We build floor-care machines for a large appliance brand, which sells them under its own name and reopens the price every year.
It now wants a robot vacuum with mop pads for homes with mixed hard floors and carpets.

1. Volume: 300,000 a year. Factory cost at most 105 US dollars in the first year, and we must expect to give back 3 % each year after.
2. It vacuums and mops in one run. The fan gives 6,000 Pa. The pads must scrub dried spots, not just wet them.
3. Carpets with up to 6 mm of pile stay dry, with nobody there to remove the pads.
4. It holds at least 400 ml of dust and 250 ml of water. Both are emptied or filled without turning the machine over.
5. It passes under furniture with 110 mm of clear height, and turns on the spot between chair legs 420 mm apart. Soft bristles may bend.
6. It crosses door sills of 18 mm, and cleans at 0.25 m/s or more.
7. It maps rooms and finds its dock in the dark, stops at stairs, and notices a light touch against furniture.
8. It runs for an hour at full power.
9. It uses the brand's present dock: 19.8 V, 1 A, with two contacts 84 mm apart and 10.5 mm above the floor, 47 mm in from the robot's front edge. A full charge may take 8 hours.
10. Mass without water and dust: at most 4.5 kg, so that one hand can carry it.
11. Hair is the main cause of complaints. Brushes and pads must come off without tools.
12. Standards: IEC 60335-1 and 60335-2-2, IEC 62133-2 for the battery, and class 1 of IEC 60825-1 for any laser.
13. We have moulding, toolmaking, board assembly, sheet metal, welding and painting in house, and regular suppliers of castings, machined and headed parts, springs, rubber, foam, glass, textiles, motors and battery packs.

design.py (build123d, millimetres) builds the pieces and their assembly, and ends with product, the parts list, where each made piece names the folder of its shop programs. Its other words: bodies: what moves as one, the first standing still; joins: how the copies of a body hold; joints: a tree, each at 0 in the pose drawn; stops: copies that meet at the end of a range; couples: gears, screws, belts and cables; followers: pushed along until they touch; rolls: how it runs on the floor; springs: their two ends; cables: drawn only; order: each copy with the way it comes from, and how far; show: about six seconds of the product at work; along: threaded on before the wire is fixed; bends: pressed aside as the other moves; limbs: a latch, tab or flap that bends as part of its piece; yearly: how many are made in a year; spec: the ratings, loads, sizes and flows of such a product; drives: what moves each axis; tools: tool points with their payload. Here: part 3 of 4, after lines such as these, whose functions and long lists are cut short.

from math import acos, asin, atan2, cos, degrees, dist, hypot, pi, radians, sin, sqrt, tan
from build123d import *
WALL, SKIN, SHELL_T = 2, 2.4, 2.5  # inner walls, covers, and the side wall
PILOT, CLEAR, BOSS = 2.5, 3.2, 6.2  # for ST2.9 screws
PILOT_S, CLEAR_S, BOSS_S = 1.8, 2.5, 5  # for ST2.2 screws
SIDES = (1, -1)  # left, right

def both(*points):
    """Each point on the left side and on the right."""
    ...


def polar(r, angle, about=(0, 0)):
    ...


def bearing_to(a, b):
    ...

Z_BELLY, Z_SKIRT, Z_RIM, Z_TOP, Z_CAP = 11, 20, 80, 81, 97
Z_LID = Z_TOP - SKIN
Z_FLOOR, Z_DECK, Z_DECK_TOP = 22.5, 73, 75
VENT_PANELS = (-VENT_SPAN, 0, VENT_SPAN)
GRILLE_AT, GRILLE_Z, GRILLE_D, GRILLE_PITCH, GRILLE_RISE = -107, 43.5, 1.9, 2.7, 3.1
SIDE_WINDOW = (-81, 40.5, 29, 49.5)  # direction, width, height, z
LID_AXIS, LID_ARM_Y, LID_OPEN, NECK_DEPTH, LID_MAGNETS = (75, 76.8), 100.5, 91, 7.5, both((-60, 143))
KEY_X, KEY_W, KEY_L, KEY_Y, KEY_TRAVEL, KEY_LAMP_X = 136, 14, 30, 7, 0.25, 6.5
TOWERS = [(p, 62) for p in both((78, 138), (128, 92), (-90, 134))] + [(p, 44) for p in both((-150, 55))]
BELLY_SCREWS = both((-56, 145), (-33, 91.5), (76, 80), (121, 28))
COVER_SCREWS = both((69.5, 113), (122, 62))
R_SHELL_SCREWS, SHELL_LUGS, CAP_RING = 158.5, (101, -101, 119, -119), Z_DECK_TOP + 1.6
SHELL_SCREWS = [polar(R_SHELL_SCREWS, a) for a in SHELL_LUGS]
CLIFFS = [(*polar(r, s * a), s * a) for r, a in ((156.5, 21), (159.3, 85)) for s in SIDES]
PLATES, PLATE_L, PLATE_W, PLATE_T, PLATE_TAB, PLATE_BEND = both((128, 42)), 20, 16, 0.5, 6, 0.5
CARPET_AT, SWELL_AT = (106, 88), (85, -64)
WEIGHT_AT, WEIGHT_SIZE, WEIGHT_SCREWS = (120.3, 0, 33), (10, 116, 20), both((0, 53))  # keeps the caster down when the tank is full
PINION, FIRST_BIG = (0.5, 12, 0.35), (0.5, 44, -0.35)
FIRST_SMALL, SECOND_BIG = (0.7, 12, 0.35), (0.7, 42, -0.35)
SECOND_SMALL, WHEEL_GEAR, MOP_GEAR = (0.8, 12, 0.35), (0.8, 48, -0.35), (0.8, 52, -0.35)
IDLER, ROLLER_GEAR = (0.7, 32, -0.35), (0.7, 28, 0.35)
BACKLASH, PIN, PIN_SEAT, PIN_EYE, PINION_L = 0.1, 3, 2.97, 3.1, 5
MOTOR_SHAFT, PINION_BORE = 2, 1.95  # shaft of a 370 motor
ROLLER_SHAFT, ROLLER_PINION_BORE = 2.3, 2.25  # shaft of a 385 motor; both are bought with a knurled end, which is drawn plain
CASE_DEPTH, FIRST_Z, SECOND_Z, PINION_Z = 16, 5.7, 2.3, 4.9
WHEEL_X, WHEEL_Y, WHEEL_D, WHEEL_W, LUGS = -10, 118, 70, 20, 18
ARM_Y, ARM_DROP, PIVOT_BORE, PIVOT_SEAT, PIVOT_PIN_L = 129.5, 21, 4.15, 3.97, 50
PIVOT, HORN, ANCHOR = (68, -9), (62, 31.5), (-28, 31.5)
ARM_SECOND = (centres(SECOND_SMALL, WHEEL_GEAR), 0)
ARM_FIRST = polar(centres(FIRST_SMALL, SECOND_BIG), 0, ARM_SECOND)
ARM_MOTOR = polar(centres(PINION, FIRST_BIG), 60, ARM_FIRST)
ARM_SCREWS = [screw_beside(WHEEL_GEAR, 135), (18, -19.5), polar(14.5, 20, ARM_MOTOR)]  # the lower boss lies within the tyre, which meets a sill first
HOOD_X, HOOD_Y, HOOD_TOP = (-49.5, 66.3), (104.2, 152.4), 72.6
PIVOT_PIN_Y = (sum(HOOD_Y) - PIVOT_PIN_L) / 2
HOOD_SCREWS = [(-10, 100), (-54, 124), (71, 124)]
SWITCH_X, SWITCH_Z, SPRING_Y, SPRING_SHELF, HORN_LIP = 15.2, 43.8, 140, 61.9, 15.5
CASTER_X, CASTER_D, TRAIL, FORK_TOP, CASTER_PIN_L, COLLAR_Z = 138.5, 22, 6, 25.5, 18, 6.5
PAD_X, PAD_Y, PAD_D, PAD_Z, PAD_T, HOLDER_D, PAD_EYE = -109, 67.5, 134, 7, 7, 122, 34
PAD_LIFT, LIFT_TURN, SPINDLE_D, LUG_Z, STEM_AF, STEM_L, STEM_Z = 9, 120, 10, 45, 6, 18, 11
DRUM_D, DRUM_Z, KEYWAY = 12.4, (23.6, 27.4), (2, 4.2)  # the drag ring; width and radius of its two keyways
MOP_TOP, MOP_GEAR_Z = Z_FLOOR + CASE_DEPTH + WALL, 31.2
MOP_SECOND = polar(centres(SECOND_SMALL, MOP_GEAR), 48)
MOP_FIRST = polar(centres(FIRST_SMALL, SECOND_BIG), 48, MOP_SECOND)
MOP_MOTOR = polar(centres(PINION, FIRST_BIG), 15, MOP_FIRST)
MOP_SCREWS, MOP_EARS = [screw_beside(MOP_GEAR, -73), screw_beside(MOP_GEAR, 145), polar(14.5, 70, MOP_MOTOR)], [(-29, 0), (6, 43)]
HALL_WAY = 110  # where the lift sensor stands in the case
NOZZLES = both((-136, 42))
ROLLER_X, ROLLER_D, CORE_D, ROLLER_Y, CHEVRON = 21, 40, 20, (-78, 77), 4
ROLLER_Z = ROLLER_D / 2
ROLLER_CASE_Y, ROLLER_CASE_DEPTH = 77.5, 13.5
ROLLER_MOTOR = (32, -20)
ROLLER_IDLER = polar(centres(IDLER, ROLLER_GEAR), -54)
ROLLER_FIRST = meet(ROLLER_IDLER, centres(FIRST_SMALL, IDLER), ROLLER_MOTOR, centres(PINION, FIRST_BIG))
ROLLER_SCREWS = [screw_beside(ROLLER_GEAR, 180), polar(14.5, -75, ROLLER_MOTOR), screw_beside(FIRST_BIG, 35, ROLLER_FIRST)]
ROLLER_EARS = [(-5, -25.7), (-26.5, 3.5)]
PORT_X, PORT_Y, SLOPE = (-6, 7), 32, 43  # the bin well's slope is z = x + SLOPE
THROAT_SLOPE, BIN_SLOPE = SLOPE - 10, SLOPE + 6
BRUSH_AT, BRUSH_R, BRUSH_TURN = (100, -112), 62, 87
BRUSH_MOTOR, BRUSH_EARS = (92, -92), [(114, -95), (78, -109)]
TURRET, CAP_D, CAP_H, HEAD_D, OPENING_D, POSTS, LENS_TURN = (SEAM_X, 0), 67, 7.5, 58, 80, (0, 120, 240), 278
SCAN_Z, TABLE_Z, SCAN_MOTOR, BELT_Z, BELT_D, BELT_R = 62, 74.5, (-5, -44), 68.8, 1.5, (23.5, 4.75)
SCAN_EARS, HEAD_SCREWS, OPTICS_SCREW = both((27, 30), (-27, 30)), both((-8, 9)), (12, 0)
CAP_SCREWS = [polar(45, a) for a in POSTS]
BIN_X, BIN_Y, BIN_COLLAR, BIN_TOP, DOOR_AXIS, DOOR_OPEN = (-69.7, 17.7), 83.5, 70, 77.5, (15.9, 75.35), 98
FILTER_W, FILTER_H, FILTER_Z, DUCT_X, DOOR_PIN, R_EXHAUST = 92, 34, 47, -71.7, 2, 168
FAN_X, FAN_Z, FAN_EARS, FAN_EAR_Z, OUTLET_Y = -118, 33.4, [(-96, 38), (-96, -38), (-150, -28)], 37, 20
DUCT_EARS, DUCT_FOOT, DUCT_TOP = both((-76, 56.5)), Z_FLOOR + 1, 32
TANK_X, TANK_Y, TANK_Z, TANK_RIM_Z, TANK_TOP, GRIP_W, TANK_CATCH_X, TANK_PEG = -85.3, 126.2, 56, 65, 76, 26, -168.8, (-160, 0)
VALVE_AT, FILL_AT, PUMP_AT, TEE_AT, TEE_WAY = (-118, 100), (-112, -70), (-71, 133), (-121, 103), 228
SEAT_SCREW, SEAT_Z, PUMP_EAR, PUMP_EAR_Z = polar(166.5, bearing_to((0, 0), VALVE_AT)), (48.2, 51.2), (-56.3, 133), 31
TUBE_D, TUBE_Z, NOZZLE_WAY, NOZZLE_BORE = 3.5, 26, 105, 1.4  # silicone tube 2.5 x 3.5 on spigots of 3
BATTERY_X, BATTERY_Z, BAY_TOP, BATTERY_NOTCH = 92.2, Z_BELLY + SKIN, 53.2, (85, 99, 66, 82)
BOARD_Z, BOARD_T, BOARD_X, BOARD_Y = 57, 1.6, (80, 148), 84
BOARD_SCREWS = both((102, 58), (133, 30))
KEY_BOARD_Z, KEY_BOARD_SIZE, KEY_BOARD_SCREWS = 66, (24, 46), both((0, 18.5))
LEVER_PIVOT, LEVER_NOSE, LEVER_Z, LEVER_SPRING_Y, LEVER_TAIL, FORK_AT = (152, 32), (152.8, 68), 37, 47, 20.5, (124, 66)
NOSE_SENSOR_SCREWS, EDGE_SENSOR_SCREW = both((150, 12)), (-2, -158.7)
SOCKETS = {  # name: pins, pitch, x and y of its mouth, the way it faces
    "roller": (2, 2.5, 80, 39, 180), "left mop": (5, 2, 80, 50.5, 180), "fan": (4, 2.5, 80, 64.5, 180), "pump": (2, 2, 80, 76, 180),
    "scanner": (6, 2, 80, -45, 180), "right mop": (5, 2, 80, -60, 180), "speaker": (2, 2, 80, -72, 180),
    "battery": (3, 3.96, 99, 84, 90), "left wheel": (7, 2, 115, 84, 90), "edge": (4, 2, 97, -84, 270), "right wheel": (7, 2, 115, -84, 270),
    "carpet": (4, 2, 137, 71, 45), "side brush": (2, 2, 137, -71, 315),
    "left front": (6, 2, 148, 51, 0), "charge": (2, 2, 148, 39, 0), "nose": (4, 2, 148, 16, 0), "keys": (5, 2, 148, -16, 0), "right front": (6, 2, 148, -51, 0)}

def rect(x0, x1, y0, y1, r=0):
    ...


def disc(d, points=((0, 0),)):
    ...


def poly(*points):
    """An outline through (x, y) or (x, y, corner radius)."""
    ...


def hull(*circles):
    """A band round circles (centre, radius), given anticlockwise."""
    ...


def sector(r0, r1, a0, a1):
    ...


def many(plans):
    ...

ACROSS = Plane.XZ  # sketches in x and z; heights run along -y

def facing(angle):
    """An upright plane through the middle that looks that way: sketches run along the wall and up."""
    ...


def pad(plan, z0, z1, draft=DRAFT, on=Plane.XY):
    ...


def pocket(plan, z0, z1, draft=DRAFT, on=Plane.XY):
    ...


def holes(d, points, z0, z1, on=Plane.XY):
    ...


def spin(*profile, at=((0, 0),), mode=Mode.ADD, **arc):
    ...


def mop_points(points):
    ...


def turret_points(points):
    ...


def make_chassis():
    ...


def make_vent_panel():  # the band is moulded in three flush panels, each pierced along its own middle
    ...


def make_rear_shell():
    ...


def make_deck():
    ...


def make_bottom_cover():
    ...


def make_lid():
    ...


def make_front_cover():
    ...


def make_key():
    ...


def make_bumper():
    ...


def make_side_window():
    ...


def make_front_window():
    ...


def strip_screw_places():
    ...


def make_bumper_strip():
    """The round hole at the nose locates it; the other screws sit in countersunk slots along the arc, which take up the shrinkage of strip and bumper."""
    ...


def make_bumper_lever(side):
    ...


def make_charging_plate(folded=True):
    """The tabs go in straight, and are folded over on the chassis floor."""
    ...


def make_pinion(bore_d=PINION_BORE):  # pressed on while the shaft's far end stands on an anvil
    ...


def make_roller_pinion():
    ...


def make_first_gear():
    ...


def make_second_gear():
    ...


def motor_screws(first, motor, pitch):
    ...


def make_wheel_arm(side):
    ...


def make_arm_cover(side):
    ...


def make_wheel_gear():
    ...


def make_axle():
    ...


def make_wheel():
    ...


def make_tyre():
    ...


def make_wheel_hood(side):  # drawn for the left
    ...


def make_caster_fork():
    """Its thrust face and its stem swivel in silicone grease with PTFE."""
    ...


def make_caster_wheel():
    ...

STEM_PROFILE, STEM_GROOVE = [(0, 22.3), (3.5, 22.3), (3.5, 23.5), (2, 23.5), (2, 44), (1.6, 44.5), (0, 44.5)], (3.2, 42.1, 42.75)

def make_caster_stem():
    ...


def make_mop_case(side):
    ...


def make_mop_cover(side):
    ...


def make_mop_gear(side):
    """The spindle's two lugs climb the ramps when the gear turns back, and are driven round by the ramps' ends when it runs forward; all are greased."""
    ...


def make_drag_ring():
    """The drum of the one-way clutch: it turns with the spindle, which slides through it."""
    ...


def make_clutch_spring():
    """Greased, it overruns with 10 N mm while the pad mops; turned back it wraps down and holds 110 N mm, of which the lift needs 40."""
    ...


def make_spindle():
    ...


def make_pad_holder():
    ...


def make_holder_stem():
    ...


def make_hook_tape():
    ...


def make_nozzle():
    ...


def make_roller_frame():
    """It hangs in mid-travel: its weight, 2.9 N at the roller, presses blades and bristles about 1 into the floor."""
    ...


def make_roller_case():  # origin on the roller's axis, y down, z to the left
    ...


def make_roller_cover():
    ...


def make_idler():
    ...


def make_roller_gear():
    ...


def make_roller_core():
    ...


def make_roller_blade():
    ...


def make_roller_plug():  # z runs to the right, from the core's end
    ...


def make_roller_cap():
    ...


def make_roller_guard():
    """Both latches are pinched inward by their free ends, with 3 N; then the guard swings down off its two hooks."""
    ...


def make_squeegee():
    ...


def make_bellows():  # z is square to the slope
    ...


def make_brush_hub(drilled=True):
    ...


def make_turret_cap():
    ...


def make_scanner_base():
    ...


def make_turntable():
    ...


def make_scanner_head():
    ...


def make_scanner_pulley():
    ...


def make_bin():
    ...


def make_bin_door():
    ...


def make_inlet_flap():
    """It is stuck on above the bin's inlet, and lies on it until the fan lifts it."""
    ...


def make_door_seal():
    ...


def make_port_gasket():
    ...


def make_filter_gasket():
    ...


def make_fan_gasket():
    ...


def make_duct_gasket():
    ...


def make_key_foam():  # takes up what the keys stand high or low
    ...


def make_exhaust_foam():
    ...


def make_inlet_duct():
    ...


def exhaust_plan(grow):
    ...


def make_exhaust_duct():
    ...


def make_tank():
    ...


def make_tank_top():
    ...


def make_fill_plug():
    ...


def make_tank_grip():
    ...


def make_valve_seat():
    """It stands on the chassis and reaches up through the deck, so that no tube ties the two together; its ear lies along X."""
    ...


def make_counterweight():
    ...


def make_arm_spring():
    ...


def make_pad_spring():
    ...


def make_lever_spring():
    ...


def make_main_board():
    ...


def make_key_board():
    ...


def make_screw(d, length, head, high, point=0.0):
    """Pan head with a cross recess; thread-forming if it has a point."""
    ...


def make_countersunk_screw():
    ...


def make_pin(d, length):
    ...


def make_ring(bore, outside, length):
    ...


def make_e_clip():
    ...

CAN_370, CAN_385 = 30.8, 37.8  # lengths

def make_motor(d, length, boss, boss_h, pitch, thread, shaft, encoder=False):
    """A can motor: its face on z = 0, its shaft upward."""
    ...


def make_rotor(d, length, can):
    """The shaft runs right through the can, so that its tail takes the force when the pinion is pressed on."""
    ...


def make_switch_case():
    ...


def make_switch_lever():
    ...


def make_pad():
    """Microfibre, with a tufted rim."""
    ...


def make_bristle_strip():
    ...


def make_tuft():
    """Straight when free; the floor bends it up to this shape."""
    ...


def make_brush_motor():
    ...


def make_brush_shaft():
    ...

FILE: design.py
def make_fan_housing():
    top = 50.5
    with BuildPart() as p:
        pad(hull(((FAN_X + 1, -2), 31), ((FAN_X, 2), 33)), FAN_Z, top, 0)
        fillet(p.edges().group_by(Axis.Z)[-1], 4)
        pad(exhaust_plan(0), -157, FAN_X, 0, Plane.YZ)
        pad(many([hull((e, 4), (polar(26, bearing_to((FAN_X, 0), e), (FAN_X, 0)), 5)) for e in FAN_EARS]) - disc(CLEAR, FAN_EARS), FAN_EAR_Z, FAN_EAR_Z + WALL, 0)
        pad(disc(36, [(FAN_X, 0)]), top, top + 1.2, 0)  # motor plate and driver
        pad(disc(9, [(FAN_X, 0)]) + rect(FAN_X + 8, FAN_X + 15, -6, 6), top + 1.2, top + 2.8, 0)
        holes(59, [(FAN_X, 0)], FAN_Z + 1.6, top - 3)
        holes(30, [(FAN_X, 0)], FAN_Z, top - 3)
        holes(3.04, [(FAN_X, 0)], top - 3, top + 2)
        pocket(rect(OUTLET_Y - 12.5, OUTLET_Y + 9, 35.5, top - 3), -157, FAN_X, 0, Plane.YZ)
    return p.part


def make_impeller():
    with BuildPart() as p:
        pad(disc(54), 45.5, 47, 0)
        pad(many([Rot(0, 0, 40 * k) * Pos(13, 14) * sector(16.6, 17.6, -92, -22) for k in range(9)]) & disc(53.6), 36, 45.5, 0)
        pad(disc(12), 45.5, 40, 15)
        pad(disc(3), 47, 52.4, 0)
    return p.part


def make_filter():
    w, h = FILTER_W / 2, FILTER_H / 2
    pleats = [(y, 1 + 8 * (k % 2)) for k, y in enumerate(1 - w + (2 * w - 2) * k / 36 for k in range(37))]
    with BuildPart() as p:
        pad(rect(-w - 0.02, w + 0.02, -h - 0.02, h + 0.02, 3) - rect(1.8 - w, w - 1.8, 1.8 - h, h - 1.8, 1), 0, 11, 0)
        pad(rect(-w - 1, w + 1, -h - 1, h + 1, 4) - rect(1 - w, w - 1, 1 - h, h - 1, 2), 0, 1, 0)
        pad(poly(*pleats, *[(y, z + 1) for y, z in pleats[::-1]]), 1 - h, h - 1, 0, ACROSS)
    return p.part


def make_valve():
    with BuildPart() as p:
        spin((1.5, 51), (3.6, 51), (4.35, 52), (4.35, 52.6), (3.85, 53.4), (3.85, 54.8), (5, 54.8), (5.9, 55.6), (5.9, TANK_Z), (5.45, TANK_Z),  # a bead for the seat, a barb for the tank
             (5.45, TANK_Z + WALL), (7, TANK_Z + WALL), (7, TANK_Z + 4), (1.5, TANK_Z + 4))
    return p.part


PUMP_PORTS, PUMP_WAY = (34, 46), 215


def make_pump():
    with BuildPart() as p:
        spin((0, Z_FLOOR), (10, Z_FLOOR, 0.8), (10, 49), (7.7, 49), (7.7, 68, 0.8), (0, 68))
        ear = Vector(PUMP_EAR) - Vector(PUMP_AT)
        pad(hull(((0, 0), 5), ((ear.X, ear.Y), 3.4)) - disc(CLEAR, [(ear.X, ear.Y)]), PUMP_EAR_Z, PUMP_EAR_Z + WALL, 0)
        pad(disc(3, [(0, z) for z in PUMP_PORTS]), 9, 13, 0, facing(PUMP_WAY))
    return p.part


def make_tee():
    with BuildPart() as p:
        pad(disc(4.4), -2, 2, 0)
        for way, long in ((180, 10), (22, 9), (-22, 7.5)):
            pad(disc(3), 0, long, 0, facing(way))
    return p.part


def make_battery():
    with BuildPart() as p:
        pad(rect(-19, 19, 0, 37.2, 9), -67.5, 67.5, 0, ACROSS)
        pad(rect(-6, 6, 11, 19.5), -67.5, -78, 0, ACROSS)  # keyed socket, with the loom's plug in it
    return p.part


def clip_barbs(face):
    """They click under the chassis floor."""
    return many([poly((s * (face - 0.3), Z_SKIRT), (s * (face + 0.45), Z_SKIRT), (s * (face + 0.45), Z_SKIRT - 0.3), (s * (face - 0.3), Z_SKIRT - 2.4)) for s in SIDES])


def make_cliff_sensor():
    with BuildPart() as p:
        pad(rect(-3.5, 3.5, -8, 8, 2), 17, Z_FLOOR, 0)
        pad(rect(-4.2, 4.2, -8.8, 8.8, 1), Z_FLOOR, 24, 0)
        pad(rect(-2, 2, -4, 4), 24, 27, 0)  # socket, with the loom's plug in it
        holes(4.4, both((0, 4)), 17, 18)
        pocket(many([rect(-4, 4, s * 6.4, s * 7) for s in SIDES]), 17, Z_FLOOR, 0)  # frees its two clips
        pad(clip_barbs(8), -1.5, 1.5, 0, Plane.YZ)
    return p.part


def make_carpet_sensor():
    with BuildPart() as p:
        spin((0, 12.5), (6, 12.5), (6, 12), (7, 12), (7, Z_FLOOR), (8.5, Z_FLOOR), (8.5, 24), (6, 24), (6, 28), (0, 28))  # the loom plugs into its top
        pocket(disc(12) - disc(10.8), 12, Z_FLOOR, 0)  # frees the wall that carries its two clips
        pad(clip_barbs(7), -1.5, 1.5, 0, Plane.YZ)
    return p.part


def make_nose_sensor():
    with BuildPart() as p:
        pad(rect(154, 163, -18, 18, 1.5), 44, 56, 0)
        pad(rect(146.5, 155, -15.5, 15.5, 1) - disc(CLEAR_S, NOSE_SENSOR_SCREWS), 44, 46, 0)
        holes(6, [(y, 50) for y in (-12, 0, 12)], 162, 163, Plane.YZ)
    return p.part


def make_edge_sensor():
    with BuildPart() as p:
        pad(Rot(0, 0, SIDE_WINDOW[0]) * rect(156.8, 166, -11.5, 11.5, 1), 42, 56, 0)
        pad(hull((EDGE_SENSOR_SCREW, 3.5), ((17, -159.5), 3)) - disc(CLEAR_S, [EDGE_SENSOR_SCREW]), 42, 44, 0)
        holes(5, [(s * 5, 49.5) for s in SIDES], 165, 167, facing(SIDE_WINDOW[0]))
    return p.part


def make_fork_sensor():
    with BuildPart() as p:
        pad(poly((-3, 0), (17, 0), (17, 2), (8, 2), (8, 6), (17, 6), (17, 8), (4, 8), (4, 2), (-3, 2)), -3, 3, 0, ACROSS)
        holes(CLEAR_S, [(0, 0)], 0, 2)
    return p.part


def make_block(x, y, z):
    with BuildPart() as p:
        pad(rect(-x / 2, x / 2, -y / 2, y / 2), 0, z, 0)
    return p.part


def make_optics():
    with BuildPart() as p:
        pad(rect(2, 21, -15, 15, 2), 76.5, 89, 0)
        pad(disc(5.6, [(s * 9.3, 84.5) for s in SIDES]), 20, 23.8, 0, Plane.YZ)
        holes(PILOT_S, [OPTICS_SCREW], 76.5, 83)
    return p.part


def make_index_fork():
    with BuildPart() as p:
        pad(poly((18.8, 0), (25.4, 0), (25.4, 2.6), (23.4, 2.6), (23.4, 0.5), (20.6, 0.5), (20.6, 2.6), (18.8, 2.6)), -2, 2, 0, ACROSS)
    return p.part


def make_belt():
    path = hull(((0, 0), BELT_R[0]), (SCAN_MOTOR, BELT_R[1])).wire()
    with BuildPart() as p:
        with BuildSketch(Plane(path @ 0, z_dir=path % 0)):
            Circle(BELT_D / 2)
        sweep(path=path)
    return p.part


SCANNER_D = 24.4  # can diameter
SCANNER_FLATS = []  # thickness over the can's flats; none if it is round
SCANNER_BODY = 12.3  # length of the can and its end cap
SCANNER_CAP = 2.5  # length of the end cap
SCANNER_TABS = 2.5  # length of the terminals behind it
SCANNER_SHAFT = 2  # shaft diameter, round
SCANNER_SHAFT_L = 8  # shaft's end from the front
SCANNER_BOSS = 6  # boss round the shaft, diameter
SCANNER_BOSS_H = 1.2  # boss height
SCANNER_SCREWS = [-8.5, 8.5]  # threads in the front from the middle, along x; none if it is clamped
SCANNER_THREAD = 2  # their thread
SCANNER_VENTS = []  # cooling windows in the can, height; none if closed


def scanner_helper(width, top, length):
    with BuildSketch(Plane.XY.offset(top)) as outline:
        Circle(width / 2)
        for flats in SCANNER_FLATS:
            Rectangle(width + 1, flats + width - SCANNER_D, mode=Mode.INTERSECT)
    return extrude(outline.sketch, -length)

def make_scanner_motor():
    top = Align.CENTER, Align.CENTER, Align.MAX
    with BuildPart() as motor:
        add(scanner_helper(SCANNER_D, 0, SCANNER_BODY - SCANNER_CAP))
        fillet(motor.faces().sort_by(Axis.Z)[-1].edges(), 0.9)  # the can is drawn from sheet
        add(scanner_helper(SCANNER_D - 1, SCANNER_CAP - SCANNER_BODY, SCANNER_CAP))  # plastic end cap
        Cylinder(SCANNER_BOSS / 2, SCANNER_BOSS_H, align=(Align.CENTER, Align.CENTER, Align.MIN))
        Cylinder(SCANNER_SHAFT / 2 + 0.02, 2 * SCANNER_BOSS_H + 2, mode=Mode.SUBTRACT)
        with Locations((0, 0, -SCANNER_BODY)):
            Cylinder(SCANNER_BOSS / 2, SCANNER_TABS / 2, align=top)  # rear bearing
        with Locations((-SCANNER_D * 0.33, 0, -SCANNER_BODY), (SCANNER_D * 0.33, 0, -SCANNER_BODY)):
            Box(0.4, SCANNER_D * 0.1, SCANNER_TABS, align=top)  # terminals
        for x in SCANNER_SCREWS:
            with Locations((x, 0, 0)):
                Cylinder(SCANNER_THREAD / 2, 6, mode=Mode.SUBTRACT)
        for high in SCANNER_VENTS:
            with Locations((0, SCANNER_D / 2, -high), (0, -SCANNER_D / 2, -high)):
                Box(SCANNER_D * 0.35, 4, high, mode=Mode.SUBTRACT)
    return motor.part


def make_scanner_shaft():
    with BuildPart() as shaft:
        with Locations((0, 0, -SCANNER_BOSS_H - 0.9)):
            Cylinder(SCANNER_SHAFT / 2, SCANNER_SHAFT_L + SCANNER_BOSS_H + 0.9, align=(Align.CENTER, Align.CENTER, Align.MIN))
        chamfer(shaft.edges().group_by(Axis.Z)[-1], 0.2)
    return shaft.part


TACT_W = 6  # body, both ways
TACT_H = 5  # height of the button's top over the board
TACT_HB = 3.5  # height of the body over the board
TACT_BUTTON = 3.5  # button diameter
TACT_RIM = 5  # height of the button's round part; below H if a square head for a cap stands on it
TACT_SQ = 0.0  # side of the square head, 0 if none
TACT_PX = 8  # terminals apart along x, middle of hole or pad
TACT_PY = 4.5  # terminals apart along y
TACT_LEG = 0.7  # terminal width
TACT_PIN = 0  # terminal length below the board's top, 0 for surface mount
TACT_SPAN = 9  # width over the terminals


def make_tact_body():
    side, pin = TACT_W / 2, TACT_PX / 2
    leg = [(side - 0.3, 1), (side - 0.3, 1.3), (side + 0.7, 1.3), (side + 0.7, 0.3), (TACT_SPAN / 2, 0.3), (TACT_SPAN / 2, 0), (side + 0.4, 0), (side + 0.4, 1)]
    if TACT_PIN:  # kinked, so that it holds in the board until it is soldered
        leg = [(side - 0.3, 1), (side - 0.3, 1.3), (pin + 0.15, 1.3), (pin + 0.15, 0), (TACT_SPAN / 2, -1), (pin + 0.15, -2), (pin + 0.1, -TACT_PIN),
               (pin - 0.1, -TACT_PIN), (pin - 0.15, -2), (TACT_SPAN / 2 - 0.3, -1), (pin - 0.15, 0), (pin - 0.15, 1)]
    with BuildPart() as body:
        with Locations((0, 0, (TACT_HB - 0.4) / 2)):
            Box(TACT_W, TACT_W, TACT_HB - 0.4)
        with Locations((0, 0, TACT_HB - 0.2)):
            Box(TACT_W - 0.3, TACT_W - 0.3, 0.4)  # the steel cover
        with Locations(*[(s * 0.38 * TACT_W, t * 0.38 * TACT_W, TACT_HB + 0.1) for s in (-1, 1) for t in (-1, 1)]):
            Cylinder(0.07 * TACT_W, 0.2)  # the pegs that rivet it on
        with Locations((0, 0, TACT_HB)):
            Cylinder(TACT_BUTTON / 2 + 0.1, 2.6, mode=Mode.SUBTRACT)
        for y in (-TACT_PY / 2, TACT_PY / 2):
            with BuildSketch(Plane.XZ.offset(y)):
                with BuildLine():
                    Polyline(*leg, close=True)
                make_face()
                mirror(about=Plane.YZ)
            extrude(amount=TACT_LEG / 2, both=True)
    return body.part


def make_tact_button():
    with BuildPart() as button:
        with Locations((0, 0, TACT_HB - 0.8)):
            Cylinder(TACT_BUTTON / 2, TACT_RIM - TACT_HB + 0.8, align=(Align.CENTER, Align.CENTER, Align.MIN))
        chamfer(button.faces().sort_by(Axis.Z)[-1].edges(), 0.15)
        if TACT_SQ:
            with Locations((0, 0, (TACT_RIM + TACT_H) / 2)):
                Box(TACT_SQ, TACT_SQ, TACT_H - TACT_RIM)  # a cap presses onto it
    return button.part


SPEAKER_D = 28  # outside diameter
SPEAKER_H = 5  # depth over all
SPEAKER_RIM = 2  # width of the gasket on the rim
SPEAKER_RIM_H = 0.6  # gasket thickness
SPEAKER_TRAY = 2.6  # basket depth, gasket's face to floor
SPEAKER_FLOOR = 22  # diameter of the basket's floor
SPEAKER_CUP = 13.5  # magnet cup diameter
SPEAKER_VENT = 2.2  # vents in the floor


def make_speaker_basket():
    a, b, g = SPEAKER_D / 2 - SPEAKER_RIM - 0.8, SPEAKER_FLOOR / 2, -SPEAKER_RIM_H
    with BuildPart() as basket:
        with BuildSketch(Plane.XZ):  # 0.5 mm sheet, pressed to a tray with a flat rim
            with BuildLine():
                Polyline((0, -SPEAKER_TRAY), (b, -SPEAKER_TRAY), (a, g), (SPEAKER_D / 2, g), (SPEAKER_D / 2, g - 0.5), (a + 0.5, g - 0.5), (b + 0.4, -SPEAKER_TRAY - 0.5), (0, -SPEAKER_TRAY - 0.5), close=True)
            make_face()
        revolve(axis=Axis.Z)
        with PolarLocations((SPEAKER_CUP + SPEAKER_FLOOR) / 4, 6):
            Cylinder(SPEAKER_VENT / 2, 100, mode=Mode.SUBTRACT)
        with Locations((0, 0, -SPEAKER_H)):
            Cylinder(SPEAKER_CUP / 2, SPEAKER_H - SPEAKER_TRAY, align=(Align.CENTER, Align.CENTER, Align.MIN))  # the magnet in its cup
        fillet(basket.edges().group_by(Axis.Z)[0], 0.5)
    return basket.part


def make_speaker_cone():
    a, g, c = SPEAKER_D / 2 - SPEAKER_RIM, -SPEAKER_RIM_H, SPEAKER_CUP * 0.36
    roll, low = 0.07 * SPEAKER_D, -SPEAKER_TRAY + 0.6
    with BuildPart() as cone:
        with BuildSketch(Plane.XZ):  # rim, roll, cone and dome: one curve drawn twice, 0.25 mm apart
            with BuildLine():
                for up in (0, 0.25):
                    Line((a - 0.02, g + up), (a - 0.8, g + up))
                    ThreePointArc((a - 0.8, g + up), (a - 0.8 - roll / 2, g + up + 0.1 * roll), (a - 0.8 - roll, g + up))
                    Line((a - 0.8 - roll, g + up), (c, low + up))
                    ThreePointArc((c, low + up), (c / 2, low + up + 0.19 * c), (0, low + up + 0.25 * c))
                Line((a - 0.02, g), (a - 0.02, g + 0.25))
                Line((0, low + 0.25 * c), (0, low + 0.25 * c + 0.25))
            make_face()
        revolve(axis=Axis.Z)
    return cone.part


def make_speaker_gasket():
    with BuildPart() as gasket:
        Cylinder(SPEAKER_D / 2, SPEAKER_RIM_H, align=(Align.CENTER, Align.CENTER, Align.MAX))
        Cylinder(SPEAKER_D / 2 - SPEAKER_RIM, SPEAKER_RIM_H, align=(Align.CENTER, Align.CENTER, Align.MAX), mode=Mode.SUBTRACT)
    return gasket.part


def make_speaker_terminals():
    wide = (SPEAKER_FLOOR - SPEAKER_CUP) / 2 - 0.6
    with BuildPart() as terminals:
        with Locations((0, -(SPEAKER_FLOOR + SPEAKER_CUP) / 4, -SPEAKER_TRAY - 0.5)):
            Box(SPEAKER_CUP * 0.38, wide, 0.6, align=(Align.CENTER, Align.CENTER, Align.MAX))
        with Locations((-SPEAKER_CUP * 0.1, -(SPEAKER_FLOOR + SPEAKER_CUP) / 4, -SPEAKER_TRAY - 1.1), (SPEAKER_CUP * 0.1, -(SPEAKER_FLOOR + SPEAKER_CUP) / 4, -SPEAKER_TRAY - 1.1)):
            Cylinder(min(wide, SPEAKER_CUP * 0.2) * 0.4, 0.2, align=(Align.CENTER, Align.CENTER, Align.MAX))  # solder
    return terminals.part


def socket_height(pitch):
    return {1: 3, 2: 4.8, 2.5: 6.1, 3.96: 8.5}[pitch]


def make_socket(pins, pitch):
    """A side-entry header with its keyed plug in it; the mouth is at the origin and faces +X."""
    w, high = (pins - 1) * pitch / 2 + 1.95, socket_height(pitch)
    with BuildPart() as p:
        pad(rect(-1.5 * high, 0, -w, w), 0, high, 0)
        pad(rect(0, 2, 0.5 - w, w - 0.5), 0.5, high - 0.4, 0)
        pad(rect(-2, 1.5, -0.8, 0.8), high - 0.5, high + 0.5, 0)
    return p.part


# ---------------------------------------------------------------- places
UP, DOWN, FORE, AFT = [0, 0, 1], [0, 0, -1], [1, 0, 0], [-1, 0, 0]
FLIP = Rot(180, 0, 0)
ROLLER_PLACE = Pos(ROLLER_X, 0, ROLLER_Z)
ROLLER_CASE = Location(Plane((ROLLER_X, ROLLER_CASE_Y, ROLLER_Z), x_dir=(1, 0, 0), z_dir=(0, 1, 0)))
ROLLER_END = Location(Plane((ROLLER_X, ROLLER_Y[0], ROLLER_Z), x_dir=(1, 0, 0), z_dir=(0, -1, 0)))
SCANNER, HEAD = Pos(*TURRET), Pos(*TURRET) * Rot(0, 0, LENS_TURN)
BRUSH = Pos(*BRUSH_AT) * Rot(0, 0, BRUSH_TURN)
SPEAKER = Location(facing(GRILLE_AT)) * Pos(0, GRILLE_Z, 167)


def mesh(a, gear_a, turn, b, gear_b):
    """How far the gear at b is turned so that it meshes with the one at a."""
    line = bearing_to(a, b)
    return line + 180 + (180 - (turn - line) * gear_a[1]) / gear_b[1]


class Train:
    """Places in one gear case: motor, first gear, second gear or idler, and the output at the origin."""

    def __init__(self, place, side, motor, first, second, screws, output, small, big, pitch=17, depth=CASE_DEPTH):
        self.place, self.side, self.points = place, side, {"rotor": motor, "first gear": first, "second gear": second}
        turn_2 = mesh((0, 0), output, 0, second, small)
        turn_1 = mesh(second, big, turn_2, first, FIRST_SMALL)
        shift = depth - CASE_DEPTH
        self.motor = self.at(motor, 0, bearing_to(first, motor) + 90)
        self.pinion = self.at(motor, PINION_Z + shift, mesh(first, FIRST_BIG, turn_1, motor, PINION))
        self.first, self.second = self.at(first, FIRST_Z + shift, turn_1), self.at(second, 0 if shift else SECOND_Z, turn_2)
        self.pins = [self.at(first, 0 if shift else WALL), self.at(second, 0)]
        self.motor_screws = [self.at(q, WALL) for q in motor_screws(first, motor, pitch)]
        self.screws = [self.at(q, depth + WALL) for q in screws]
        self.ratios = [-output[1] / small[1], -big[1] / FIRST_SMALL[1], -FIRST_BIG[1] / PINION[1]]

    def at(self, point, z, turn=0):
        return self.place * Pos(point[0], -self.side * point[1], z) * Rot(0, 0, -self.side * turn)


ARMS = [Train(Location(Plane((WHEEL_X, s * ARM_Y, WHEEL_D / 2), x_dir=(1, 0, 0), z_dir=(0, s, 0))), s, ARM_MOTOR, ARM_FIRST, ARM_SECOND, ARM_SCREWS, WHEEL_GEAR, SECOND_SMALL, SECOND_BIG) for s in SIDES]
MOPS = [Train(Pos(PAD_X, s * PAD_Y, MOP_TOP) * FLIP, s, MOP_MOTOR, MOP_FIRST, MOP_SECOND, MOP_SCREWS, MOP_GEAR, SECOND_SMALL, SECOND_BIG) for s in SIDES]
ROLL = Train(ROLLER_CASE, -1, ROLLER_MOTOR, ROLLER_FIRST, ROLLER_IDLER, ROLLER_SCREWS, ROLLER_GEAR, IDLER, IDLER, 16, ROLLER_CASE_DEPTH)
TRAINS = [*ARMS, *MOPS, ROLL]
PADS = [Pos(PAD_X, s * PAD_Y) for s in SIDES]
SWITCHES = [Location(Plane((SWITCH_X, y, SWITCH_Z), x_dir=(0, 0, -1), z_dir=(0, -1, 0))) for y in (HOOD_Y[0] - 0.2, 6 - HOOD_Y[0])]


def down_at(points, z):
    """Screws that are driven downward."""
    return [Pos(x, y, z) for x, y in points]


def up_at(points, z):
    return [Pos(x, y, z) * FLIP for x, y in points]


def on_slope(height):
    x = sum(PORT_X) / 2
    return Pos(x, 0, x + height) * Rot(0, -45, 0)


FLAP_PLACE = on_slope(BIN_SLOPE + WALL * sqrt(2))


def forward(x, y, z):
    """A part's Z laid along +X, and its X along +Y."""
    return Location(Plane((x, y, z), x_dir=(0, 1, 0), z_dir=(1, 0, 0)))


def sockets(pins, pitch):
    return [Pos(x, y, BOARD_Z + BOARD_T) * Rot(0, 0, way) for n, step, x, y, way in SOCKETS.values() if (n, step) == (pins, pitch)]


def socket_piece(name):
    pins, pitch = SOCKETS[name][:2]
    return f"Socket { {2: 'PH', 2.5: 'XH', 3.96: 'VH'}[pitch]}{pins}"


if __name__ == "__main__":
    big, small, long_small = make_screw(2.9, 9.5, 5.5, 2.41, 2.3), make_screw(2.2, 6.5, 4.2, 1.83, 1.76), make_screw(2.2, 9.5, 4.2, 1.83, 1.76)
    pinion, first_gear, second_gear, mop_pad, vent_panel = make_pinion(), make_first_gear(), make_second_gear(), make_pad(), make_vent_panel()
    assembly = Compound(children=[
        make_chassis(),  # Chassis-1
        make_deck(),  # Deck-1
        make_rear_shell(),  # Rear shell-1
        *[Rot(0, 0, a) * vent_panel for a in VENT_PANELS],  # Vent panel
        *[at * small for at in down_at(SHELL_SCREWS, CAP_RING)],  # Rear shell screw
        make_bottom_cover(),  # Bottom cover-1
        make_front_cover(),  # Front cover-1
        make_lid(),  # Lid-1
        *[at * make_ring(0, 6, 3) for z in (Z_LID, Z_DECK_TOP) for at in down_at(LID_MAGNETS, z - 3)],  # Lid magnet
        make_bumper(),  # Bumper-1
        make_bumper_strip(),  # Bumper strip-1
        make_side_window(),  # Side window-1
        make_front_window(),  # Front window-1
        *[at * big for at in up_at([q for q, z in TOWERS[:6]], TOWERS[0][1] - 2.2) + up_at([q for q, z in TOWERS[6:]], TOWERS[6][1] - 2.2)],  # Deck screw
        *[at * big for at in up_at(BELLY_SCREWS, Z_SKIRT - WALL)],  # Bottom screw
        *[at * small for at in up_at(COVER_SCREWS, Z_DECK)],  # Front cover screw
        *[at * FLIP * make_countersunk_screw() for at in strip_screw_places()],  # Strip screw
        Pos(0, 0, LEVER_Z) * make_bumper_lever(1),  # Left lever-1
        Pos(0, 0, LEVER_Z) * make_bumper_lever(-1),  # Right lever-1
        *[forward(128, y, LEVER_Z) * make_lever_spring() for _, y in both((0, LEVER_SPRING_Y))],  # Lever spring
        *[at * make_ring(2.7, 6, 0.5) for at in down_at(both(LEVER_PIVOT), LEVER_Z + 3.2)],  # Lever washer
        *[at * small for at in down_at(both(LEVER_PIVOT), LEVER_Z + 3.7)],  # Lever screw
        *[at * make_fork_sensor() for at in down_at(both(FORK_AT), LEVER_Z - 4)],  # Bumper sensor
        *[at * small for at in down_at(both(FORK_AT), LEVER_Z - 2)],  # Bumper sensor screw
        make_wheel_hood(1),  # Left hood-1
        make_wheel_hood(-1),  # Right hood-1
        *[at * big for at in down_at(both(*HOOD_SCREWS), Z_FLOOR + WALL)],  # Hood screw
        ARMS[0].place * make_wheel_arm(1),  # Left arm-1
        ARMS[1].place * make_wheel_arm(-1),  # Right arm-1
        ARMS[0].place * make_arm_cover(1),  # Left arm cover-1
        ARMS[1].place * make_arm_cover(-1),  # Right arm cover-1
        *[t.at(PIVOT, PIVOT_PIN_Y - ARM_Y) * make_pin(4, PIVOT_PIN_L) for t in ARMS],  # Pivot pin
        *[forward(WHEEL_X + ANCHOR[0] + 1.95, s * SPRING_Y, WHEEL_D / 2 + HORN[1]) * make_arm_spring() for s in SIDES],  # Arm spring
        *[t.motor * make_motor(24.4, CAN_370, 6.4, 1.6, 17, 2.5, MOTOR_SHAFT, True) for t in ARMS],  # Wheel motor
        *[t.motor * make_rotor(MOTOR_SHAFT, 10, CAN_370) for t in ARMS],  # Wheel rotor
        *[t.place * make_wheel_gear() for t in ARMS],  # Wheel gear
        *[t.place * make_axle() for t in ARMS],  # Axle
        *[t.at((0, 0), -8) * make_ring(8.6, 13, 5) for t in ARMS],  # Axle bearing outer
        *[t.at((0, 0), -8) * make_ring(6, 8.2, 5) for t in ARMS],  # Axle bearing inner
        *[t.place * make_wheel() for t in ARMS],  # Wheel
        *[t.at((0, 0), WHEEL_Y - ARM_Y) * make_tyre() for t in ARMS],  # Tyre
        *[at * make_switch_case() for at in SWITCHES],  # Drop switch
        *[at * make_switch_lever() for at in SWITCHES],  # Drop switch lever
        *[t.pinion * pinion for t in ARMS + MOPS],  # Pinion
        ROLL.pinion * make_roller_pinion(),  # Roller pinion-1
        *[t.first * first_gear for t in TRAINS],  # First gear
        *[t.second * second_gear for t in ARMS + MOPS],  # Second gear
        *[t.pins[0] * make_pin(PIN, 16) for t in TRAINS] + [ROLL.pins[1] * make_pin(PIN, 16)],  # Short gear pin
        *[t.pins[1] * make_pin(PIN, 18) for t in ARMS + MOPS],  # Long gear pin
        *[at * make_screw(2.5, 5, 5, 2.1) for t in TRAINS for at in t.motor_screws],  # Motor screw
        *[at * long_small for t in TRAINS for at in t.screws],  # Case screw
        Pos(CASTER_X, 0) * make_caster_fork(),  # Caster fork-1
        Pos(CASTER_X, 0) * make_caster_stem(),  # Caster stem-1
        Pos(CASTER_X, 0, STEM_GROOVE[1]) * make_e_clip(),  # Caster clip-1
        Pos(CASTER_X - TRAIL, 0, CASTER_D / 2) * Rot(90, 0, 0) * make_caster_wheel(),  # Caster wheel-1
        Pos(CASTER_X - TRAIL, CASTER_PIN_L / 2, CASTER_D / 2) * Rot(90, 0, 0) * make_pin(PIN, CASTER_PIN_L),  # Caster pin-1
        MOPS[0].place * make_mop_case(1),  # Left mop case-1
        MOPS[1].place * make_mop_case(-1),  # Right mop case-1
        MOPS[0].place * make_mop_cover(1),  # Left mop cover-1
        MOPS[1].place * make_mop_cover(-1),  # Right mop cover-1
        PADS[0] * make_mop_gear(1),  # Left mop gear-1
        PADS[1] * make_mop_gear(-1),  # Right mop gear-1
        *[t.motor * make_motor(24.4, CAN_370, 6.4, 1.6, 17, 2.5, MOTOR_SHAFT) for t in MOPS],  # Mop motor
        *[t.motor * make_rotor(MOTOR_SHAFT, 10, CAN_370) for t in MOPS],  # Mop rotor
        *[at * big for at in down_at(mop_points(MOP_EARS), MOP_TOP)],  # Mop screw
        *[t.at(polar(11.6, HALL_WAY), CASE_DEPTH - 4, HALL_WAY) * make_block(4, 5, 4) for t in MOPS],  # Lift sensor
        *[at * make_spindle() for at in PADS],  # Spindle
        *[at * Pos(0, 0, 29) * make_ring(0, 6, 3) for at in PADS],  # Magnet
        *[at * Pos(0, 0, 34) * make_pad_spring() for at in PADS],  # Pad spring
        *[at * make_drag_ring() for at in PADS],  # Drag ring
        *[at * Pos(0, 0, sum(DRUM_Z) / 2) * Rot(a, 0, 0) * make_clutch_spring() for at, a in zip(PADS, (0, 180))],  # Clutch spring
        *[at * make_pad_holder() for at in PADS],  # Pad holder
        *[at * Pos(0, 0, STEM_Z) * make_holder_stem() for at in PADS],  # Holder stem
        *[at * Pos(0, 0, PAD_Z + PAD_T) * make_hook_tape() for at in PADS],  # Hook tape
        *[at * Pos(0, 0, PAD_Z) * mop_pad for at in PADS],  # Mop pad
        make_roller_frame(),  # Roller frame-1
        ROLLER_CASE * make_roller_case(),  # Roller case-1
        ROLLER_CASE * make_roller_cover(),  # Roller cover-1
        *[ROLL.at(q, WALL) * small for q in ROLLER_EARS],  # Roller case screw
        ROLL.motor * make_motor(27.7, CAN_385, 10, 2, 16, 2.5, ROLLER_SHAFT),  # Roller motor-1
        ROLL.motor * make_rotor(ROLLER_SHAFT, 12, CAN_385),  # Roller rotor-1
        ROLL.second * make_idler(),  # Idler-1
        ROLLER_CASE * make_roller_gear(),  # Roller gear-1
        ROLLER_PLACE * make_roller_core(),  # Roller core-1
        *[ROLLER_PLACE * Rot(0, a, 0) * make_roller_blade() for a in (0, 180)],  # Roller blade
        *[ROLLER_PLACE * Rot(0, a, 0) * make_bristle_strip() for a in (90, 270)],  # Bristle strip
        ROLLER_END * make_roller_plug(),  # Roller plug-1
        ROLLER_END * make_roller_cap(),  # Roller cap-1
        make_roller_guard(),  # Roller guard-1
        make_squeegee(),  # Squeegee-1
        on_slope(SLOPE) * make_bellows(),  # Bellows-1
        make_brush_motor(),  # Brush motor-1
        BRUSH * make_brush_shaft(),  # Brush shaft-1
        *[at * big for at in down_at(BRUSH_EARS, 32)],  # Brush motor screw
        BRUSH * make_brush_hub(),  # Brush hub-1
        *[BRUSH * Rot(0, 0, a) * make_tuft() for a in POSTS],  # Tuft
        SCANNER * make_turret_cap(),  # Turret cap-1
        *[at * small for at in down_at(turret_points(CAP_SCREWS), CAP_RING)],  # Cap screw
        SCANNER * make_scanner_base(),  # Scanner base-1
        *[at * small for at in up_at(turret_points(SCAN_EARS), SCAN_Z)],  # Scanner screw
        SCANNER * Pos(*SCAN_MOTOR, SCAN_Z) * make_scanner_motor(),  # Scanner motor-1
        SCANNER * Pos(*SCAN_MOTOR, SCAN_Z) * make_scanner_shaft(),  # Scanner rotor-1
        *[SCANNER * Pos(*polar(8.5, a, SCAN_MOTOR), SCAN_Z + WALL) * make_screw(2, 4, 4, 1.6) for a in (0, 180)],  # Scanner motor screw
        SCANNER * Pos(*SCAN_MOTOR, BELT_Z) * make_scanner_pulley(),  # Scanner pulley-1
        SCANNER * Pos(0, 0, BELT_Z) * make_belt(),  # Scanner belt-1
        SCANNER * Pos(0, 0, SCAN_Z + 3) * make_ring(20, 23.8, 7),  # Scanner bearing inner-1
        SCANNER * Pos(0, 0, SCAN_Z + 3) * make_ring(24.2, 32, 7),  # Scanner bearing outer-1
        SCANNER * Pos(0, 0, SCAN_Z + WALL) * make_ring(0, 15.8, 8),  # Sending coil-1
        SCANNER * Pos(0, 0, SCAN_Z + WALL) * Rot(0, 0, 90) * make_index_fork(),  # Index fork-1
        HEAD * make_turntable(),  # Turntable-1
        HEAD * Pos(0, 0, 73) * make_ring(0, 18, 1.5),  # Receiving coil-1
        HEAD * make_optics(),  # Optics-1
        HEAD * make_scanner_head(),  # Scanner head-1
        *[HEAD * at * small for at in up_at(HEAD_SCREWS + [OPTICS_SCREW], TABLE_Z)],  # Head screw
        make_bin(),  # Bin-1
        make_bin_door(),  # Bin door-1
        FLAP_PLACE * make_inlet_flap(),  # Inlet flap-1
        Pos(0, 0, BIN_COLLAR + WALL) * make_door_seal(),  # Door seal-1
        *[Pos(DOOR_AXIS[0], s * (BIN_Y + 2), DOOR_AXIS[1]) * Rot(s * 90, 0, 0) * make_pin(DOOR_PIN, 6) for s in SIDES],  # Door pin
        forward(BIN_X[0] + 0.3, 0, FILTER_Z) * make_filter(),  # Filter-1
        on_slope(SLOPE + 3) * make_port_gasket(),  # Port gasket-1
        make_inlet_duct(),  # Inlet duct-1
        Pos(0, 0, Z_FLOOR) * make_duct_gasket(),  # Duct gasket-1
        forward(DUCT_X, 0, FILTER_Z) * make_filter_gasket(),  # Filter gasket-1
        *[at * big for at in down_at(DUCT_EARS, DUCT_TOP)],  # Duct screw
        Pos(FAN_X, 0, DUCT_TOP) * make_fan_gasket(),  # Fan gasket-1
        make_fan_housing(),  # Fan-1
        Pos(FAN_X, 0) * make_impeller(),  # Impeller-1
        *[at * big for at in down_at(FAN_EARS, FAN_EAR_Z + WALL)],  # Fan screw
        make_exhaust_duct(),  # Exhaust duct-1
        forward(-161.2, OUTLET_Y, 42) * make_exhaust_foam(),  # Exhaust foam-1
        make_tank(),  # Tank-1
        make_tank_top(),  # Tank top-1
        make_tank_grip(),  # Tank grip-1
        Pos(*FILL_AT, Z_LID - 2.3) * make_fill_plug(),  # Fill plug-1
        Pos(*VALVE_AT) * make_valve(),  # Tank valve-1
        Pos(*VALVE_AT) * Rot(0, 0, bearing_to(VALVE_AT, SEAT_SCREW)) * make_valve_seat(),  # Valve seat-1
        Pos(*SEAT_SCREW, SEAT_Z[1]) * long_small,  # Seat screw-1
        Pos(*PUMP_AT) * make_pump(),  # Pump-1
        Pos(*PUMP_EAR, PUMP_EAR_Z + WALL) * big,  # Pump screw-1
        Pos(*TEE_AT, TUBE_Z) * Rot(0, 0, TEE_WAY) * make_tee(),  # Tee-1
        *[at * Rot(0, 0, NOZZLE_WAY) * make_nozzle() for at in down_at(NOZZLES, 0)],  # Nozzle
        Pos(WEIGHT_AT) * make_counterweight(),  # Counterweight-1
        *[Pos(WEIGHT_AT) * at * make_screw(2.9, 32, 5.5, 2.41, 2.3) for at in down_at(WEIGHT_SCREWS, WEIGHT_SIZE[2])],  # Weight screw
        Pos(BATTERY_X, 0, BATTERY_Z) * make_battery(),  # Battery-1
        *[at * make_charging_plate() for at in down_at(PLATES, Z_BELLY)],  # Charging plate
        Pos(0, 0, BOARD_Z) * make_main_board(),  # Main board-1
        *[at * small for at in down_at(BOARD_SCREWS, BOARD_Z + BOARD_T)],  # Board screw
        *[at * make_socket(2, 2) for at in sockets(2, 2)],  # Socket PH2
        *[at * make_socket(4, 2) for at in sockets(4, 2)],  # Socket PH4
        *[at * make_socket(5, 2) for at in sockets(5, 2)],  # Socket PH5
        *[at * make_socket(6, 2) for at in sockets(6, 2)],  # Socket PH6
        *[at * make_socket(7, 2) for at in sockets(7, 2)],  # Socket PH7
        *[at * make_socket(2, 2.5) for at in sockets(2, 2.5)],  # Socket XH2
        *[at * make_socket(4, 2.5) for at in sockets(4, 2.5)],  # Socket XH4
        *[at * make_socket(3, 3.96) for at in sockets(3, 3.96)],  # Socket VH3
        Pos(KEY_X, 0, KEY_BOARD_Z) * make_key_board(),  # Key board-1
        Pos(KEY_X + KEY_BOARD_SIZE[0] / 2 - 0.8, 0, KEY_BOARD_Z + BOARD_T) * make_socket(5, 1),  # Key socket-1
        *[Pos(KEY_X, 0) * at * small for at in up_at(KEY_BOARD_SCREWS, KEY_BOARD_Z)],  # Key board screw
        *[at * make_tact_body() for at in down_at(both((KEY_X, KEY_Y)), KEY_BOARD_Z + BOARD_T)],  # Key switch
        *[at * make_tact_button() for at in down_at(both((KEY_X, KEY_Y)), KEY_BOARD_Z + BOARD_T)],  # Key plunger
        *[Pos(KEY_X, 0) * Rot(0, 0, a) * make_key() for a in (0, 180)],  # Key
        Pos(KEY_X, 0, Z_LID - 1) * make_key_foam(),  # Key foam-1
        SPEAKER * make_speaker_basket(),  # Speaker-1
        SPEAKER * make_speaker_cone(),  # Speaker cone-1
        SPEAKER * make_speaker_gasket(),  # Speaker gasket-1
        SPEAKER * make_speaker_terminals(),  # Speaker terminals-1
        *[Pos(x, y) * Rot(0, 0, a) * make_cliff_sensor() for x, y, a in CLIFFS],  # Cliff sensor

        Pos(*CARPET_AT) * make_carpet_sensor(),  # Carpet sensor-1
        make_nose_sensor(),  # Nose sensor-1
        make_edge_sensor(),  # Edge sensor-1
        *[at * small for at in down_at(NOSE_SENSOR_SCREWS, 46) + down_at([EDGE_SENSOR_SCREW], 44)],  # Sensor screw
    ])


# ---------------------------------------------------------------- product
BLACK, GREY, WHITE, ORANGE = "#1b1b1d plastic", "#3a3c40 plastic", "white plastic", "#e0451c plastic"
SMOKED, POM, NYLON = "#34363b plastic", "acetal (POM)", "PA6"


def made(material, finish, *names, **more):
    return {name: {"folder": name.lower().replace(" ", "_"), "material": material, "finish": finish, **more} for name in names}


def bought(what, *names, **more):
    return {name: {"bought": what, **more} for name in names}


def unit(what, name, material, finish, grams, **more):
    return bought(what, name, material=material, finish=finish, grams=grams, **more)


def motor(what, name, grams, pitch, thread, lead):
    threads = [{"male": False, "d": thread, "pitch": lead, "from": [s * pitch / 2, 0, 0], "to": [s * pitch / 2, 0, -3.6]} for s in SIDES]
    return {**unit(what, f"{name} motor", "steel", "zinc steel", grams, threads=threads), **unit(what, f"{name} rotor", "steel", "steel", 1.1)}


def some(name, first, last=None):
    """Copies 1 to first, or first to last."""
    return [f"{name}-{k}" for k in (range(first, last + 1) if last else range(1, first + 1))]


def xyz(place):
    return list(place.position)


def put(copies, way=UP, travel=30, **more):
    return {"put": [copies] if isinstance(copies, str) else copies, "from": way, "travel": travel, **more}


def start(*copies):
    return {"put": list(copies)}


def group(name, *steps):
    return {"group": name, "steps": list(steps)}


def hinge(name, on, at, axis, **more):
    return {"name": name, "type": "hinge", "on": on, "moves": name, "at": list(at), "axis": axis, **more}


FAN, BRUSH_DRIVE = "brushless fan motor with scroll housing, impeller and driver, 14.4 V 38 W, 33000 rpm, 6000 Pa", "side brush gear motor 14.4 V 2 W, 40:1, 180 rpm, with grooved square shaft"
DROP_SWITCH, KEY_SWITCH = "subminiature microswitch with lever, 13 x 6, 3 A", "tactile switch 6 x 6 x 5, surface mount, 1.6 N"
SCANNER_DRIVE, LOUDSPEAKER = "small brushed DC motor 300, 6 V, 5000 rpm", "small loudspeaker 28 x 5, 8 ohm, 0.5 W"
pieces = {
    **made("PC-ABS", BLACK, "Chassis", "Deck", "Rear shell", "Vent panel", "Bottom cover", "Bumper", "Turret cap"),
    **made("ABS", BLACK, "Bumper strip"), **made("PC-ABS", BLACK, "Left hood", "Right hood", "Wheel", "Pad holder", "Roller frame", "Roller guard", "Scanner base", "Inlet duct", "Turntable"),
    **made("PBT-GF30", BLACK, "Left arm", "Right arm", "Left arm cover", "Right arm cover", "Left mop case", "Right mop case", "Left mop cover", "Right mop cover", "Roller case", "Roller cover", "Spindle"),
    **made("PC-ABS", "#272728 plastic", "Lid", "Front cover"),
    **made("ABS", ORANGE, "Scanner head", "Roller core"),
    **made("PC", "#08080a plastic", "Side window", "Front window"),
    **made("PC", SMOKED, "Tank", "Tank top"), **made("PC", "#1c2028 plastic", "Tank grip"), **made("PC", GREY, "Key"), **made("PC", "clear", "Bin", "Bin door"),
    **made(POM, WHITE, "First gear", "Wheel gear", "Left mop gear", "Right mop gear", "Roller gear", "Left lever", "Right lever", "Scanner pulley", "Roller plug", "Drag ring"),
    **made("ABS", WHITE, "Nozzle", "Valve seat"),
    **made(NYLON, "#e6dfc8 plastic", "Second gear", "Idler"), **made(NYLON, BLACK, "Caster fork", "Caster wheel", "Brush hub", "Roller cap"),
    **made("rubber NR", "black rubber", "Tyre"), **made("rubber EPDM", "black rubber", "Exhaust duct", "Squeegee", "Inlet flap"),
    **made("rubber EPDM", "#e0451c rubber", "Roller blade"), **made("silicone", "grey rubber", "Fill plug"), **made("TPE", "black rubber", "Bellows"),
    **made("foam", "black foam", "Door seal", "Port gasket", "Filter gasket", "Fan gasket", "Duct gasket", "Exhaust foam", "Key foam"), **made("fabric", "black fabric", "Hook tape"),
    **made("brass C360", "brass", "Pinion", "Roller pinion"), **made("cold-heading steel C10C", "zinc steel", "Axle", "Caster stem"), **made("stainless steel 430", "stainless steel", "Holder stem"),
    **made("brass C260", "nickel", "Charging plate", set=True), **made("stainless steel 304", "stainless steel", "Arm spring", "Pad spring", "Lever spring", "Clutch spring"),
    **made("mild steel S235", "zinc steel", "Counterweight"), **made("FR4", "green", "Main board", "Key board"),
    **bought("TAPPING 2.9x9.5", "Deck screw", "Bottom screw", "Hood screw", "Mop screw", "Brush motor screw", "Duct screw", "Fan screw", "Pump screw"),
    **bought("TAPPING 2.2x6.5", "Rear shell screw", "Front cover screw", "Lever screw", "Bumper sensor screw", "Roller case screw", "Cap screw", "Scanner screw", "Head screw", "Board screw",
             "Key board screw", "Sensor screw"),
    **bought("TAPPING 2.2x9.5", "Case screw", "Seat screw"), **bought("TAPPING 2.9x32", "Weight screw"), **bought("ISO7089 M2.5", "Lever washer"),
    **bought("ISO7045 M2.5x5", "Motor screw"), **bought("ISO7045 M2x4", "Scanner motor screw"),  # both with a locking patch
    **unit("countersunk tapping screw ISO 7050 ST2.2 x 6.5", "Strip screw", "steel", "zinc steel", 0.15, threads=[{"male": True, "d": 2.2, "pitch": -0.8, "from": [0, 0, -0.8], "to": [0, 0, -6.5]}]),
    **bought("ISO2338 3x18", "Long gear pin", "Caster pin"), **bought("ISO2338 3x16", "Short gear pin"), **bought("ISO2338 2x6", "Door pin"), **bought("ISO2338 4x50", "Pivot pin"),
    **bought("BEARING 686", "Axle bearing outer", "Axle bearing inner"), **bought("BEARING 6804", "Scanner bearing outer", "Scanner bearing inner"),
    **bought("DIN6799 3.2", "Caster clip"), **bought("MAGNET 6x3", "Magnet", "Lid magnet"),
    **motor("brushed DC motor 370 with knurled shaft and Hall encoder, 14.4 V 4 W, 5600 rpm", "Wheel", 62, 17, 2.5, 0.45),
    **motor("brushed DC motor 370 with knurled shaft, 14.4 V 5 W, 11500 rpm", "Mop", 55, 17, 2.5, 0.45),
    **motor("brushed DC motor 385 with knurled shaft, 14.4 V 10 W, 11400 rpm", "Roller", 75, 16, 2.5, 0.45),
    **unit(SCANNER_DRIVE, "Scanner motor", "steel", "zinc steel", 21.6, threads=[{"male": False, "d": 2, "pitch": 0.4, "from": [x, 0, 0], "to": [x, 0, -3]} for x in SCANNER_SCREWS]),
    **unit(SCANNER_DRIVE, "Scanner rotor", "steel", "steel", 0.24),
    **unit(BRUSH_DRIVE, "Brush motor", "ABS", GREY, 52), **unit(BRUSH_DRIVE, "Brush shaft", POM, WHITE, 1),
    **unit(FAN, "Fan", "ABS", GREY, 105), **unit(FAN, "Impeller", "PBT-GF30", BLACK, 20),
    **unit(DROP_SWITCH, "Drop switch", "PBT-GF30", BLACK, 0.5), **unit(DROP_SWITCH, "Drop switch lever", "stainless steel 301", "stainless steel", 0.1),
    **unit(KEY_SWITCH, "Key switch", "pa6", BLACK, 0.25), **unit(KEY_SWITCH, "Key plunger", "pom", GREY, 0.034),
    **unit("round drive belt 1.5 mm, endless, 175 long", "Scanner belt", "polyurethane", "green", 0.4, flexible=True),
    **unit("microfibre mop pad 134 mm with loop back", "Mop pad", "fabric", "#d2d2d2 fabric", 14),
    **unit("nylon bristle strip 145 x 12", "Bristle strip", NYLON, BLACK, 2), **unit("nylon bristle tuft 2.4 x 42", "Tuft", NYLON, BLACK, 0.2),
    **unit("pleated filter, class E11, 92 x 34 x 11", "Filter", "PP", WHITE, 14),
    **unit("tank outlet check valve with strainer, 10 mm", "Tank valve", "silicone", "grey rubber", 1.5),
    **unit("micro diaphragm pump with anti-drip valve, 5 V 1 W, 80 ml/min", "Pump", "ABS", GREY, 38), **unit("Y connector for tube of 2.5 mm bore", "Tee", "PP", WHITE, 0.2),
    **unit("lithium-ion pack 4S2P 18650, 14.4 V 6000 mAh, with protection board and thermistor", "Battery", "PVC", "#1f4fb4 plastic", 410),
    **unit(LOUDSPEAKER, "Speaker", "zinc steel", "zinc steel", 5.2), **unit(LOUDSPEAKER, "Speaker cone", "paper or polyester film", "black", 0.16, flexible=True),
    **unit(LOUDSPEAKER, "Speaker gasket", "grey board", "grey", 0.08), **unit(LOUDSPEAKER, "Speaker terminals", "epoxy board with solder pads", "green", 0.03),
    **unit("clip-in infrared cliff sensor with socket, 3.3 V", "Cliff sensor", "PC", BLACK, 2), **unit("clip-in ultrasonic carpet sensor with socket, 300 kHz 5 V", "Carpet sensor", "ABS", BLACK, 5),
    **unit("line-laser obstacle sensor with dock receiver, 5 V", "Nose sensor", "ABS", BLACK, 14), **unit("laser edge sensor 3.3 V", "Edge sensor", "ABS", BLACK, 5),
    **unit("slotted optical switch 3.3 V", "Bumper sensor", "PC", BLACK, 1), **unit("slotted optical switch with open collector, miniature, 5 V", "Index fork", "PC", BLACK, 0.1),
    # the Hall switch faces the spindle, whose magnet has its south pole up: it is on while the pad is down, with or without the holder
    **unit("three-wire unipolar Hall switch module with open drain, 3.3 V, 3 mT", "Lift sensor", "ABS", BLACK, 0.5),
    **unit("laser triangulation module, class 1, 5 V", "Optics", "PC", BLACK, 16),
    **unit("inductive power sender with infrared data receiver, 5 V", "Sending coil", "copper", "copper", 5), **unit("inductive power receiver with infrared data sender", "Receiving coil", "copper", "copper", 2),
    **unit("JST SH header and plug, 5 pins", "Key socket", NYLON, WHITE, 0.2),
    **{name: {"bought": f"JST {name[7:9]} side-entry header and plug, {name[9:]} pins", "material": NYLON, "finish": WHITE, "grams": 0.8} for name in map(socket_piece, SOCKETS)}}

SOCKET_COPIES = [f"{piece}-{[socket_piece(n) for n in SOCKETS][:k + 1].count(piece)}" for k, piece in enumerate(map(socket_piece, SOCKETS))]
ACROSS_AXIS = [0, 1, 0]
bodies, joints, joins, couples, followers, stops, springs, drives, modules = {"frame": ["Chassis-1"]}, [], [], [], [], [], [], [], []


def gearing(name, k, on, case, cover, drive, rotor, pinion, output, second, pins, axis, out, output_steps, closing=None):
    """Bodies, joints and meshes of gear train k, and the steps that fill its case from the side out."""
    train, back = TRAINS[k - 1], [-v for v in out]
    motor_screws_, screws = some("Motor screw", 2 * k - 1, 2 * k), some("Case screw", 3 * k - 2, 3 * k)
    chain = [(name, output), (f"{name} second gear", second), (f"{name} first gear", f"First gear-{k}"), (f"{name} rotor", pinion)]
    for (driver, driving), (joint, gear), ratio in zip(chain, chain[1:], train.ratios):
        bodies[joint] = [gear]
        joints.append(hinge(joint, on, xyz(train.at(train.points[joint[len(name) + 1:]], 8)), axis))
        couples.append({"follows": joint, "drive": driver, "ratio": ratio, "between": [gear, driving]})
    bodies[f"{name} rotor"].append(rotor)
    bodies[on] += [case, cover, drive, *pins, *motor_screws_, *screws]
    joins.extend([[pinion, rotor, "press"], *[[pin, case, "press"] for pin in pins]])
    return [start(case), put([drive, rotor], back), put(motor_screws_, out), put(pinion, out), put(pins, out), *output_steps,
            put(f"First gear-{k}", out), put(second, out), *(closing or [put(cover, out)]), put(screws, out)]
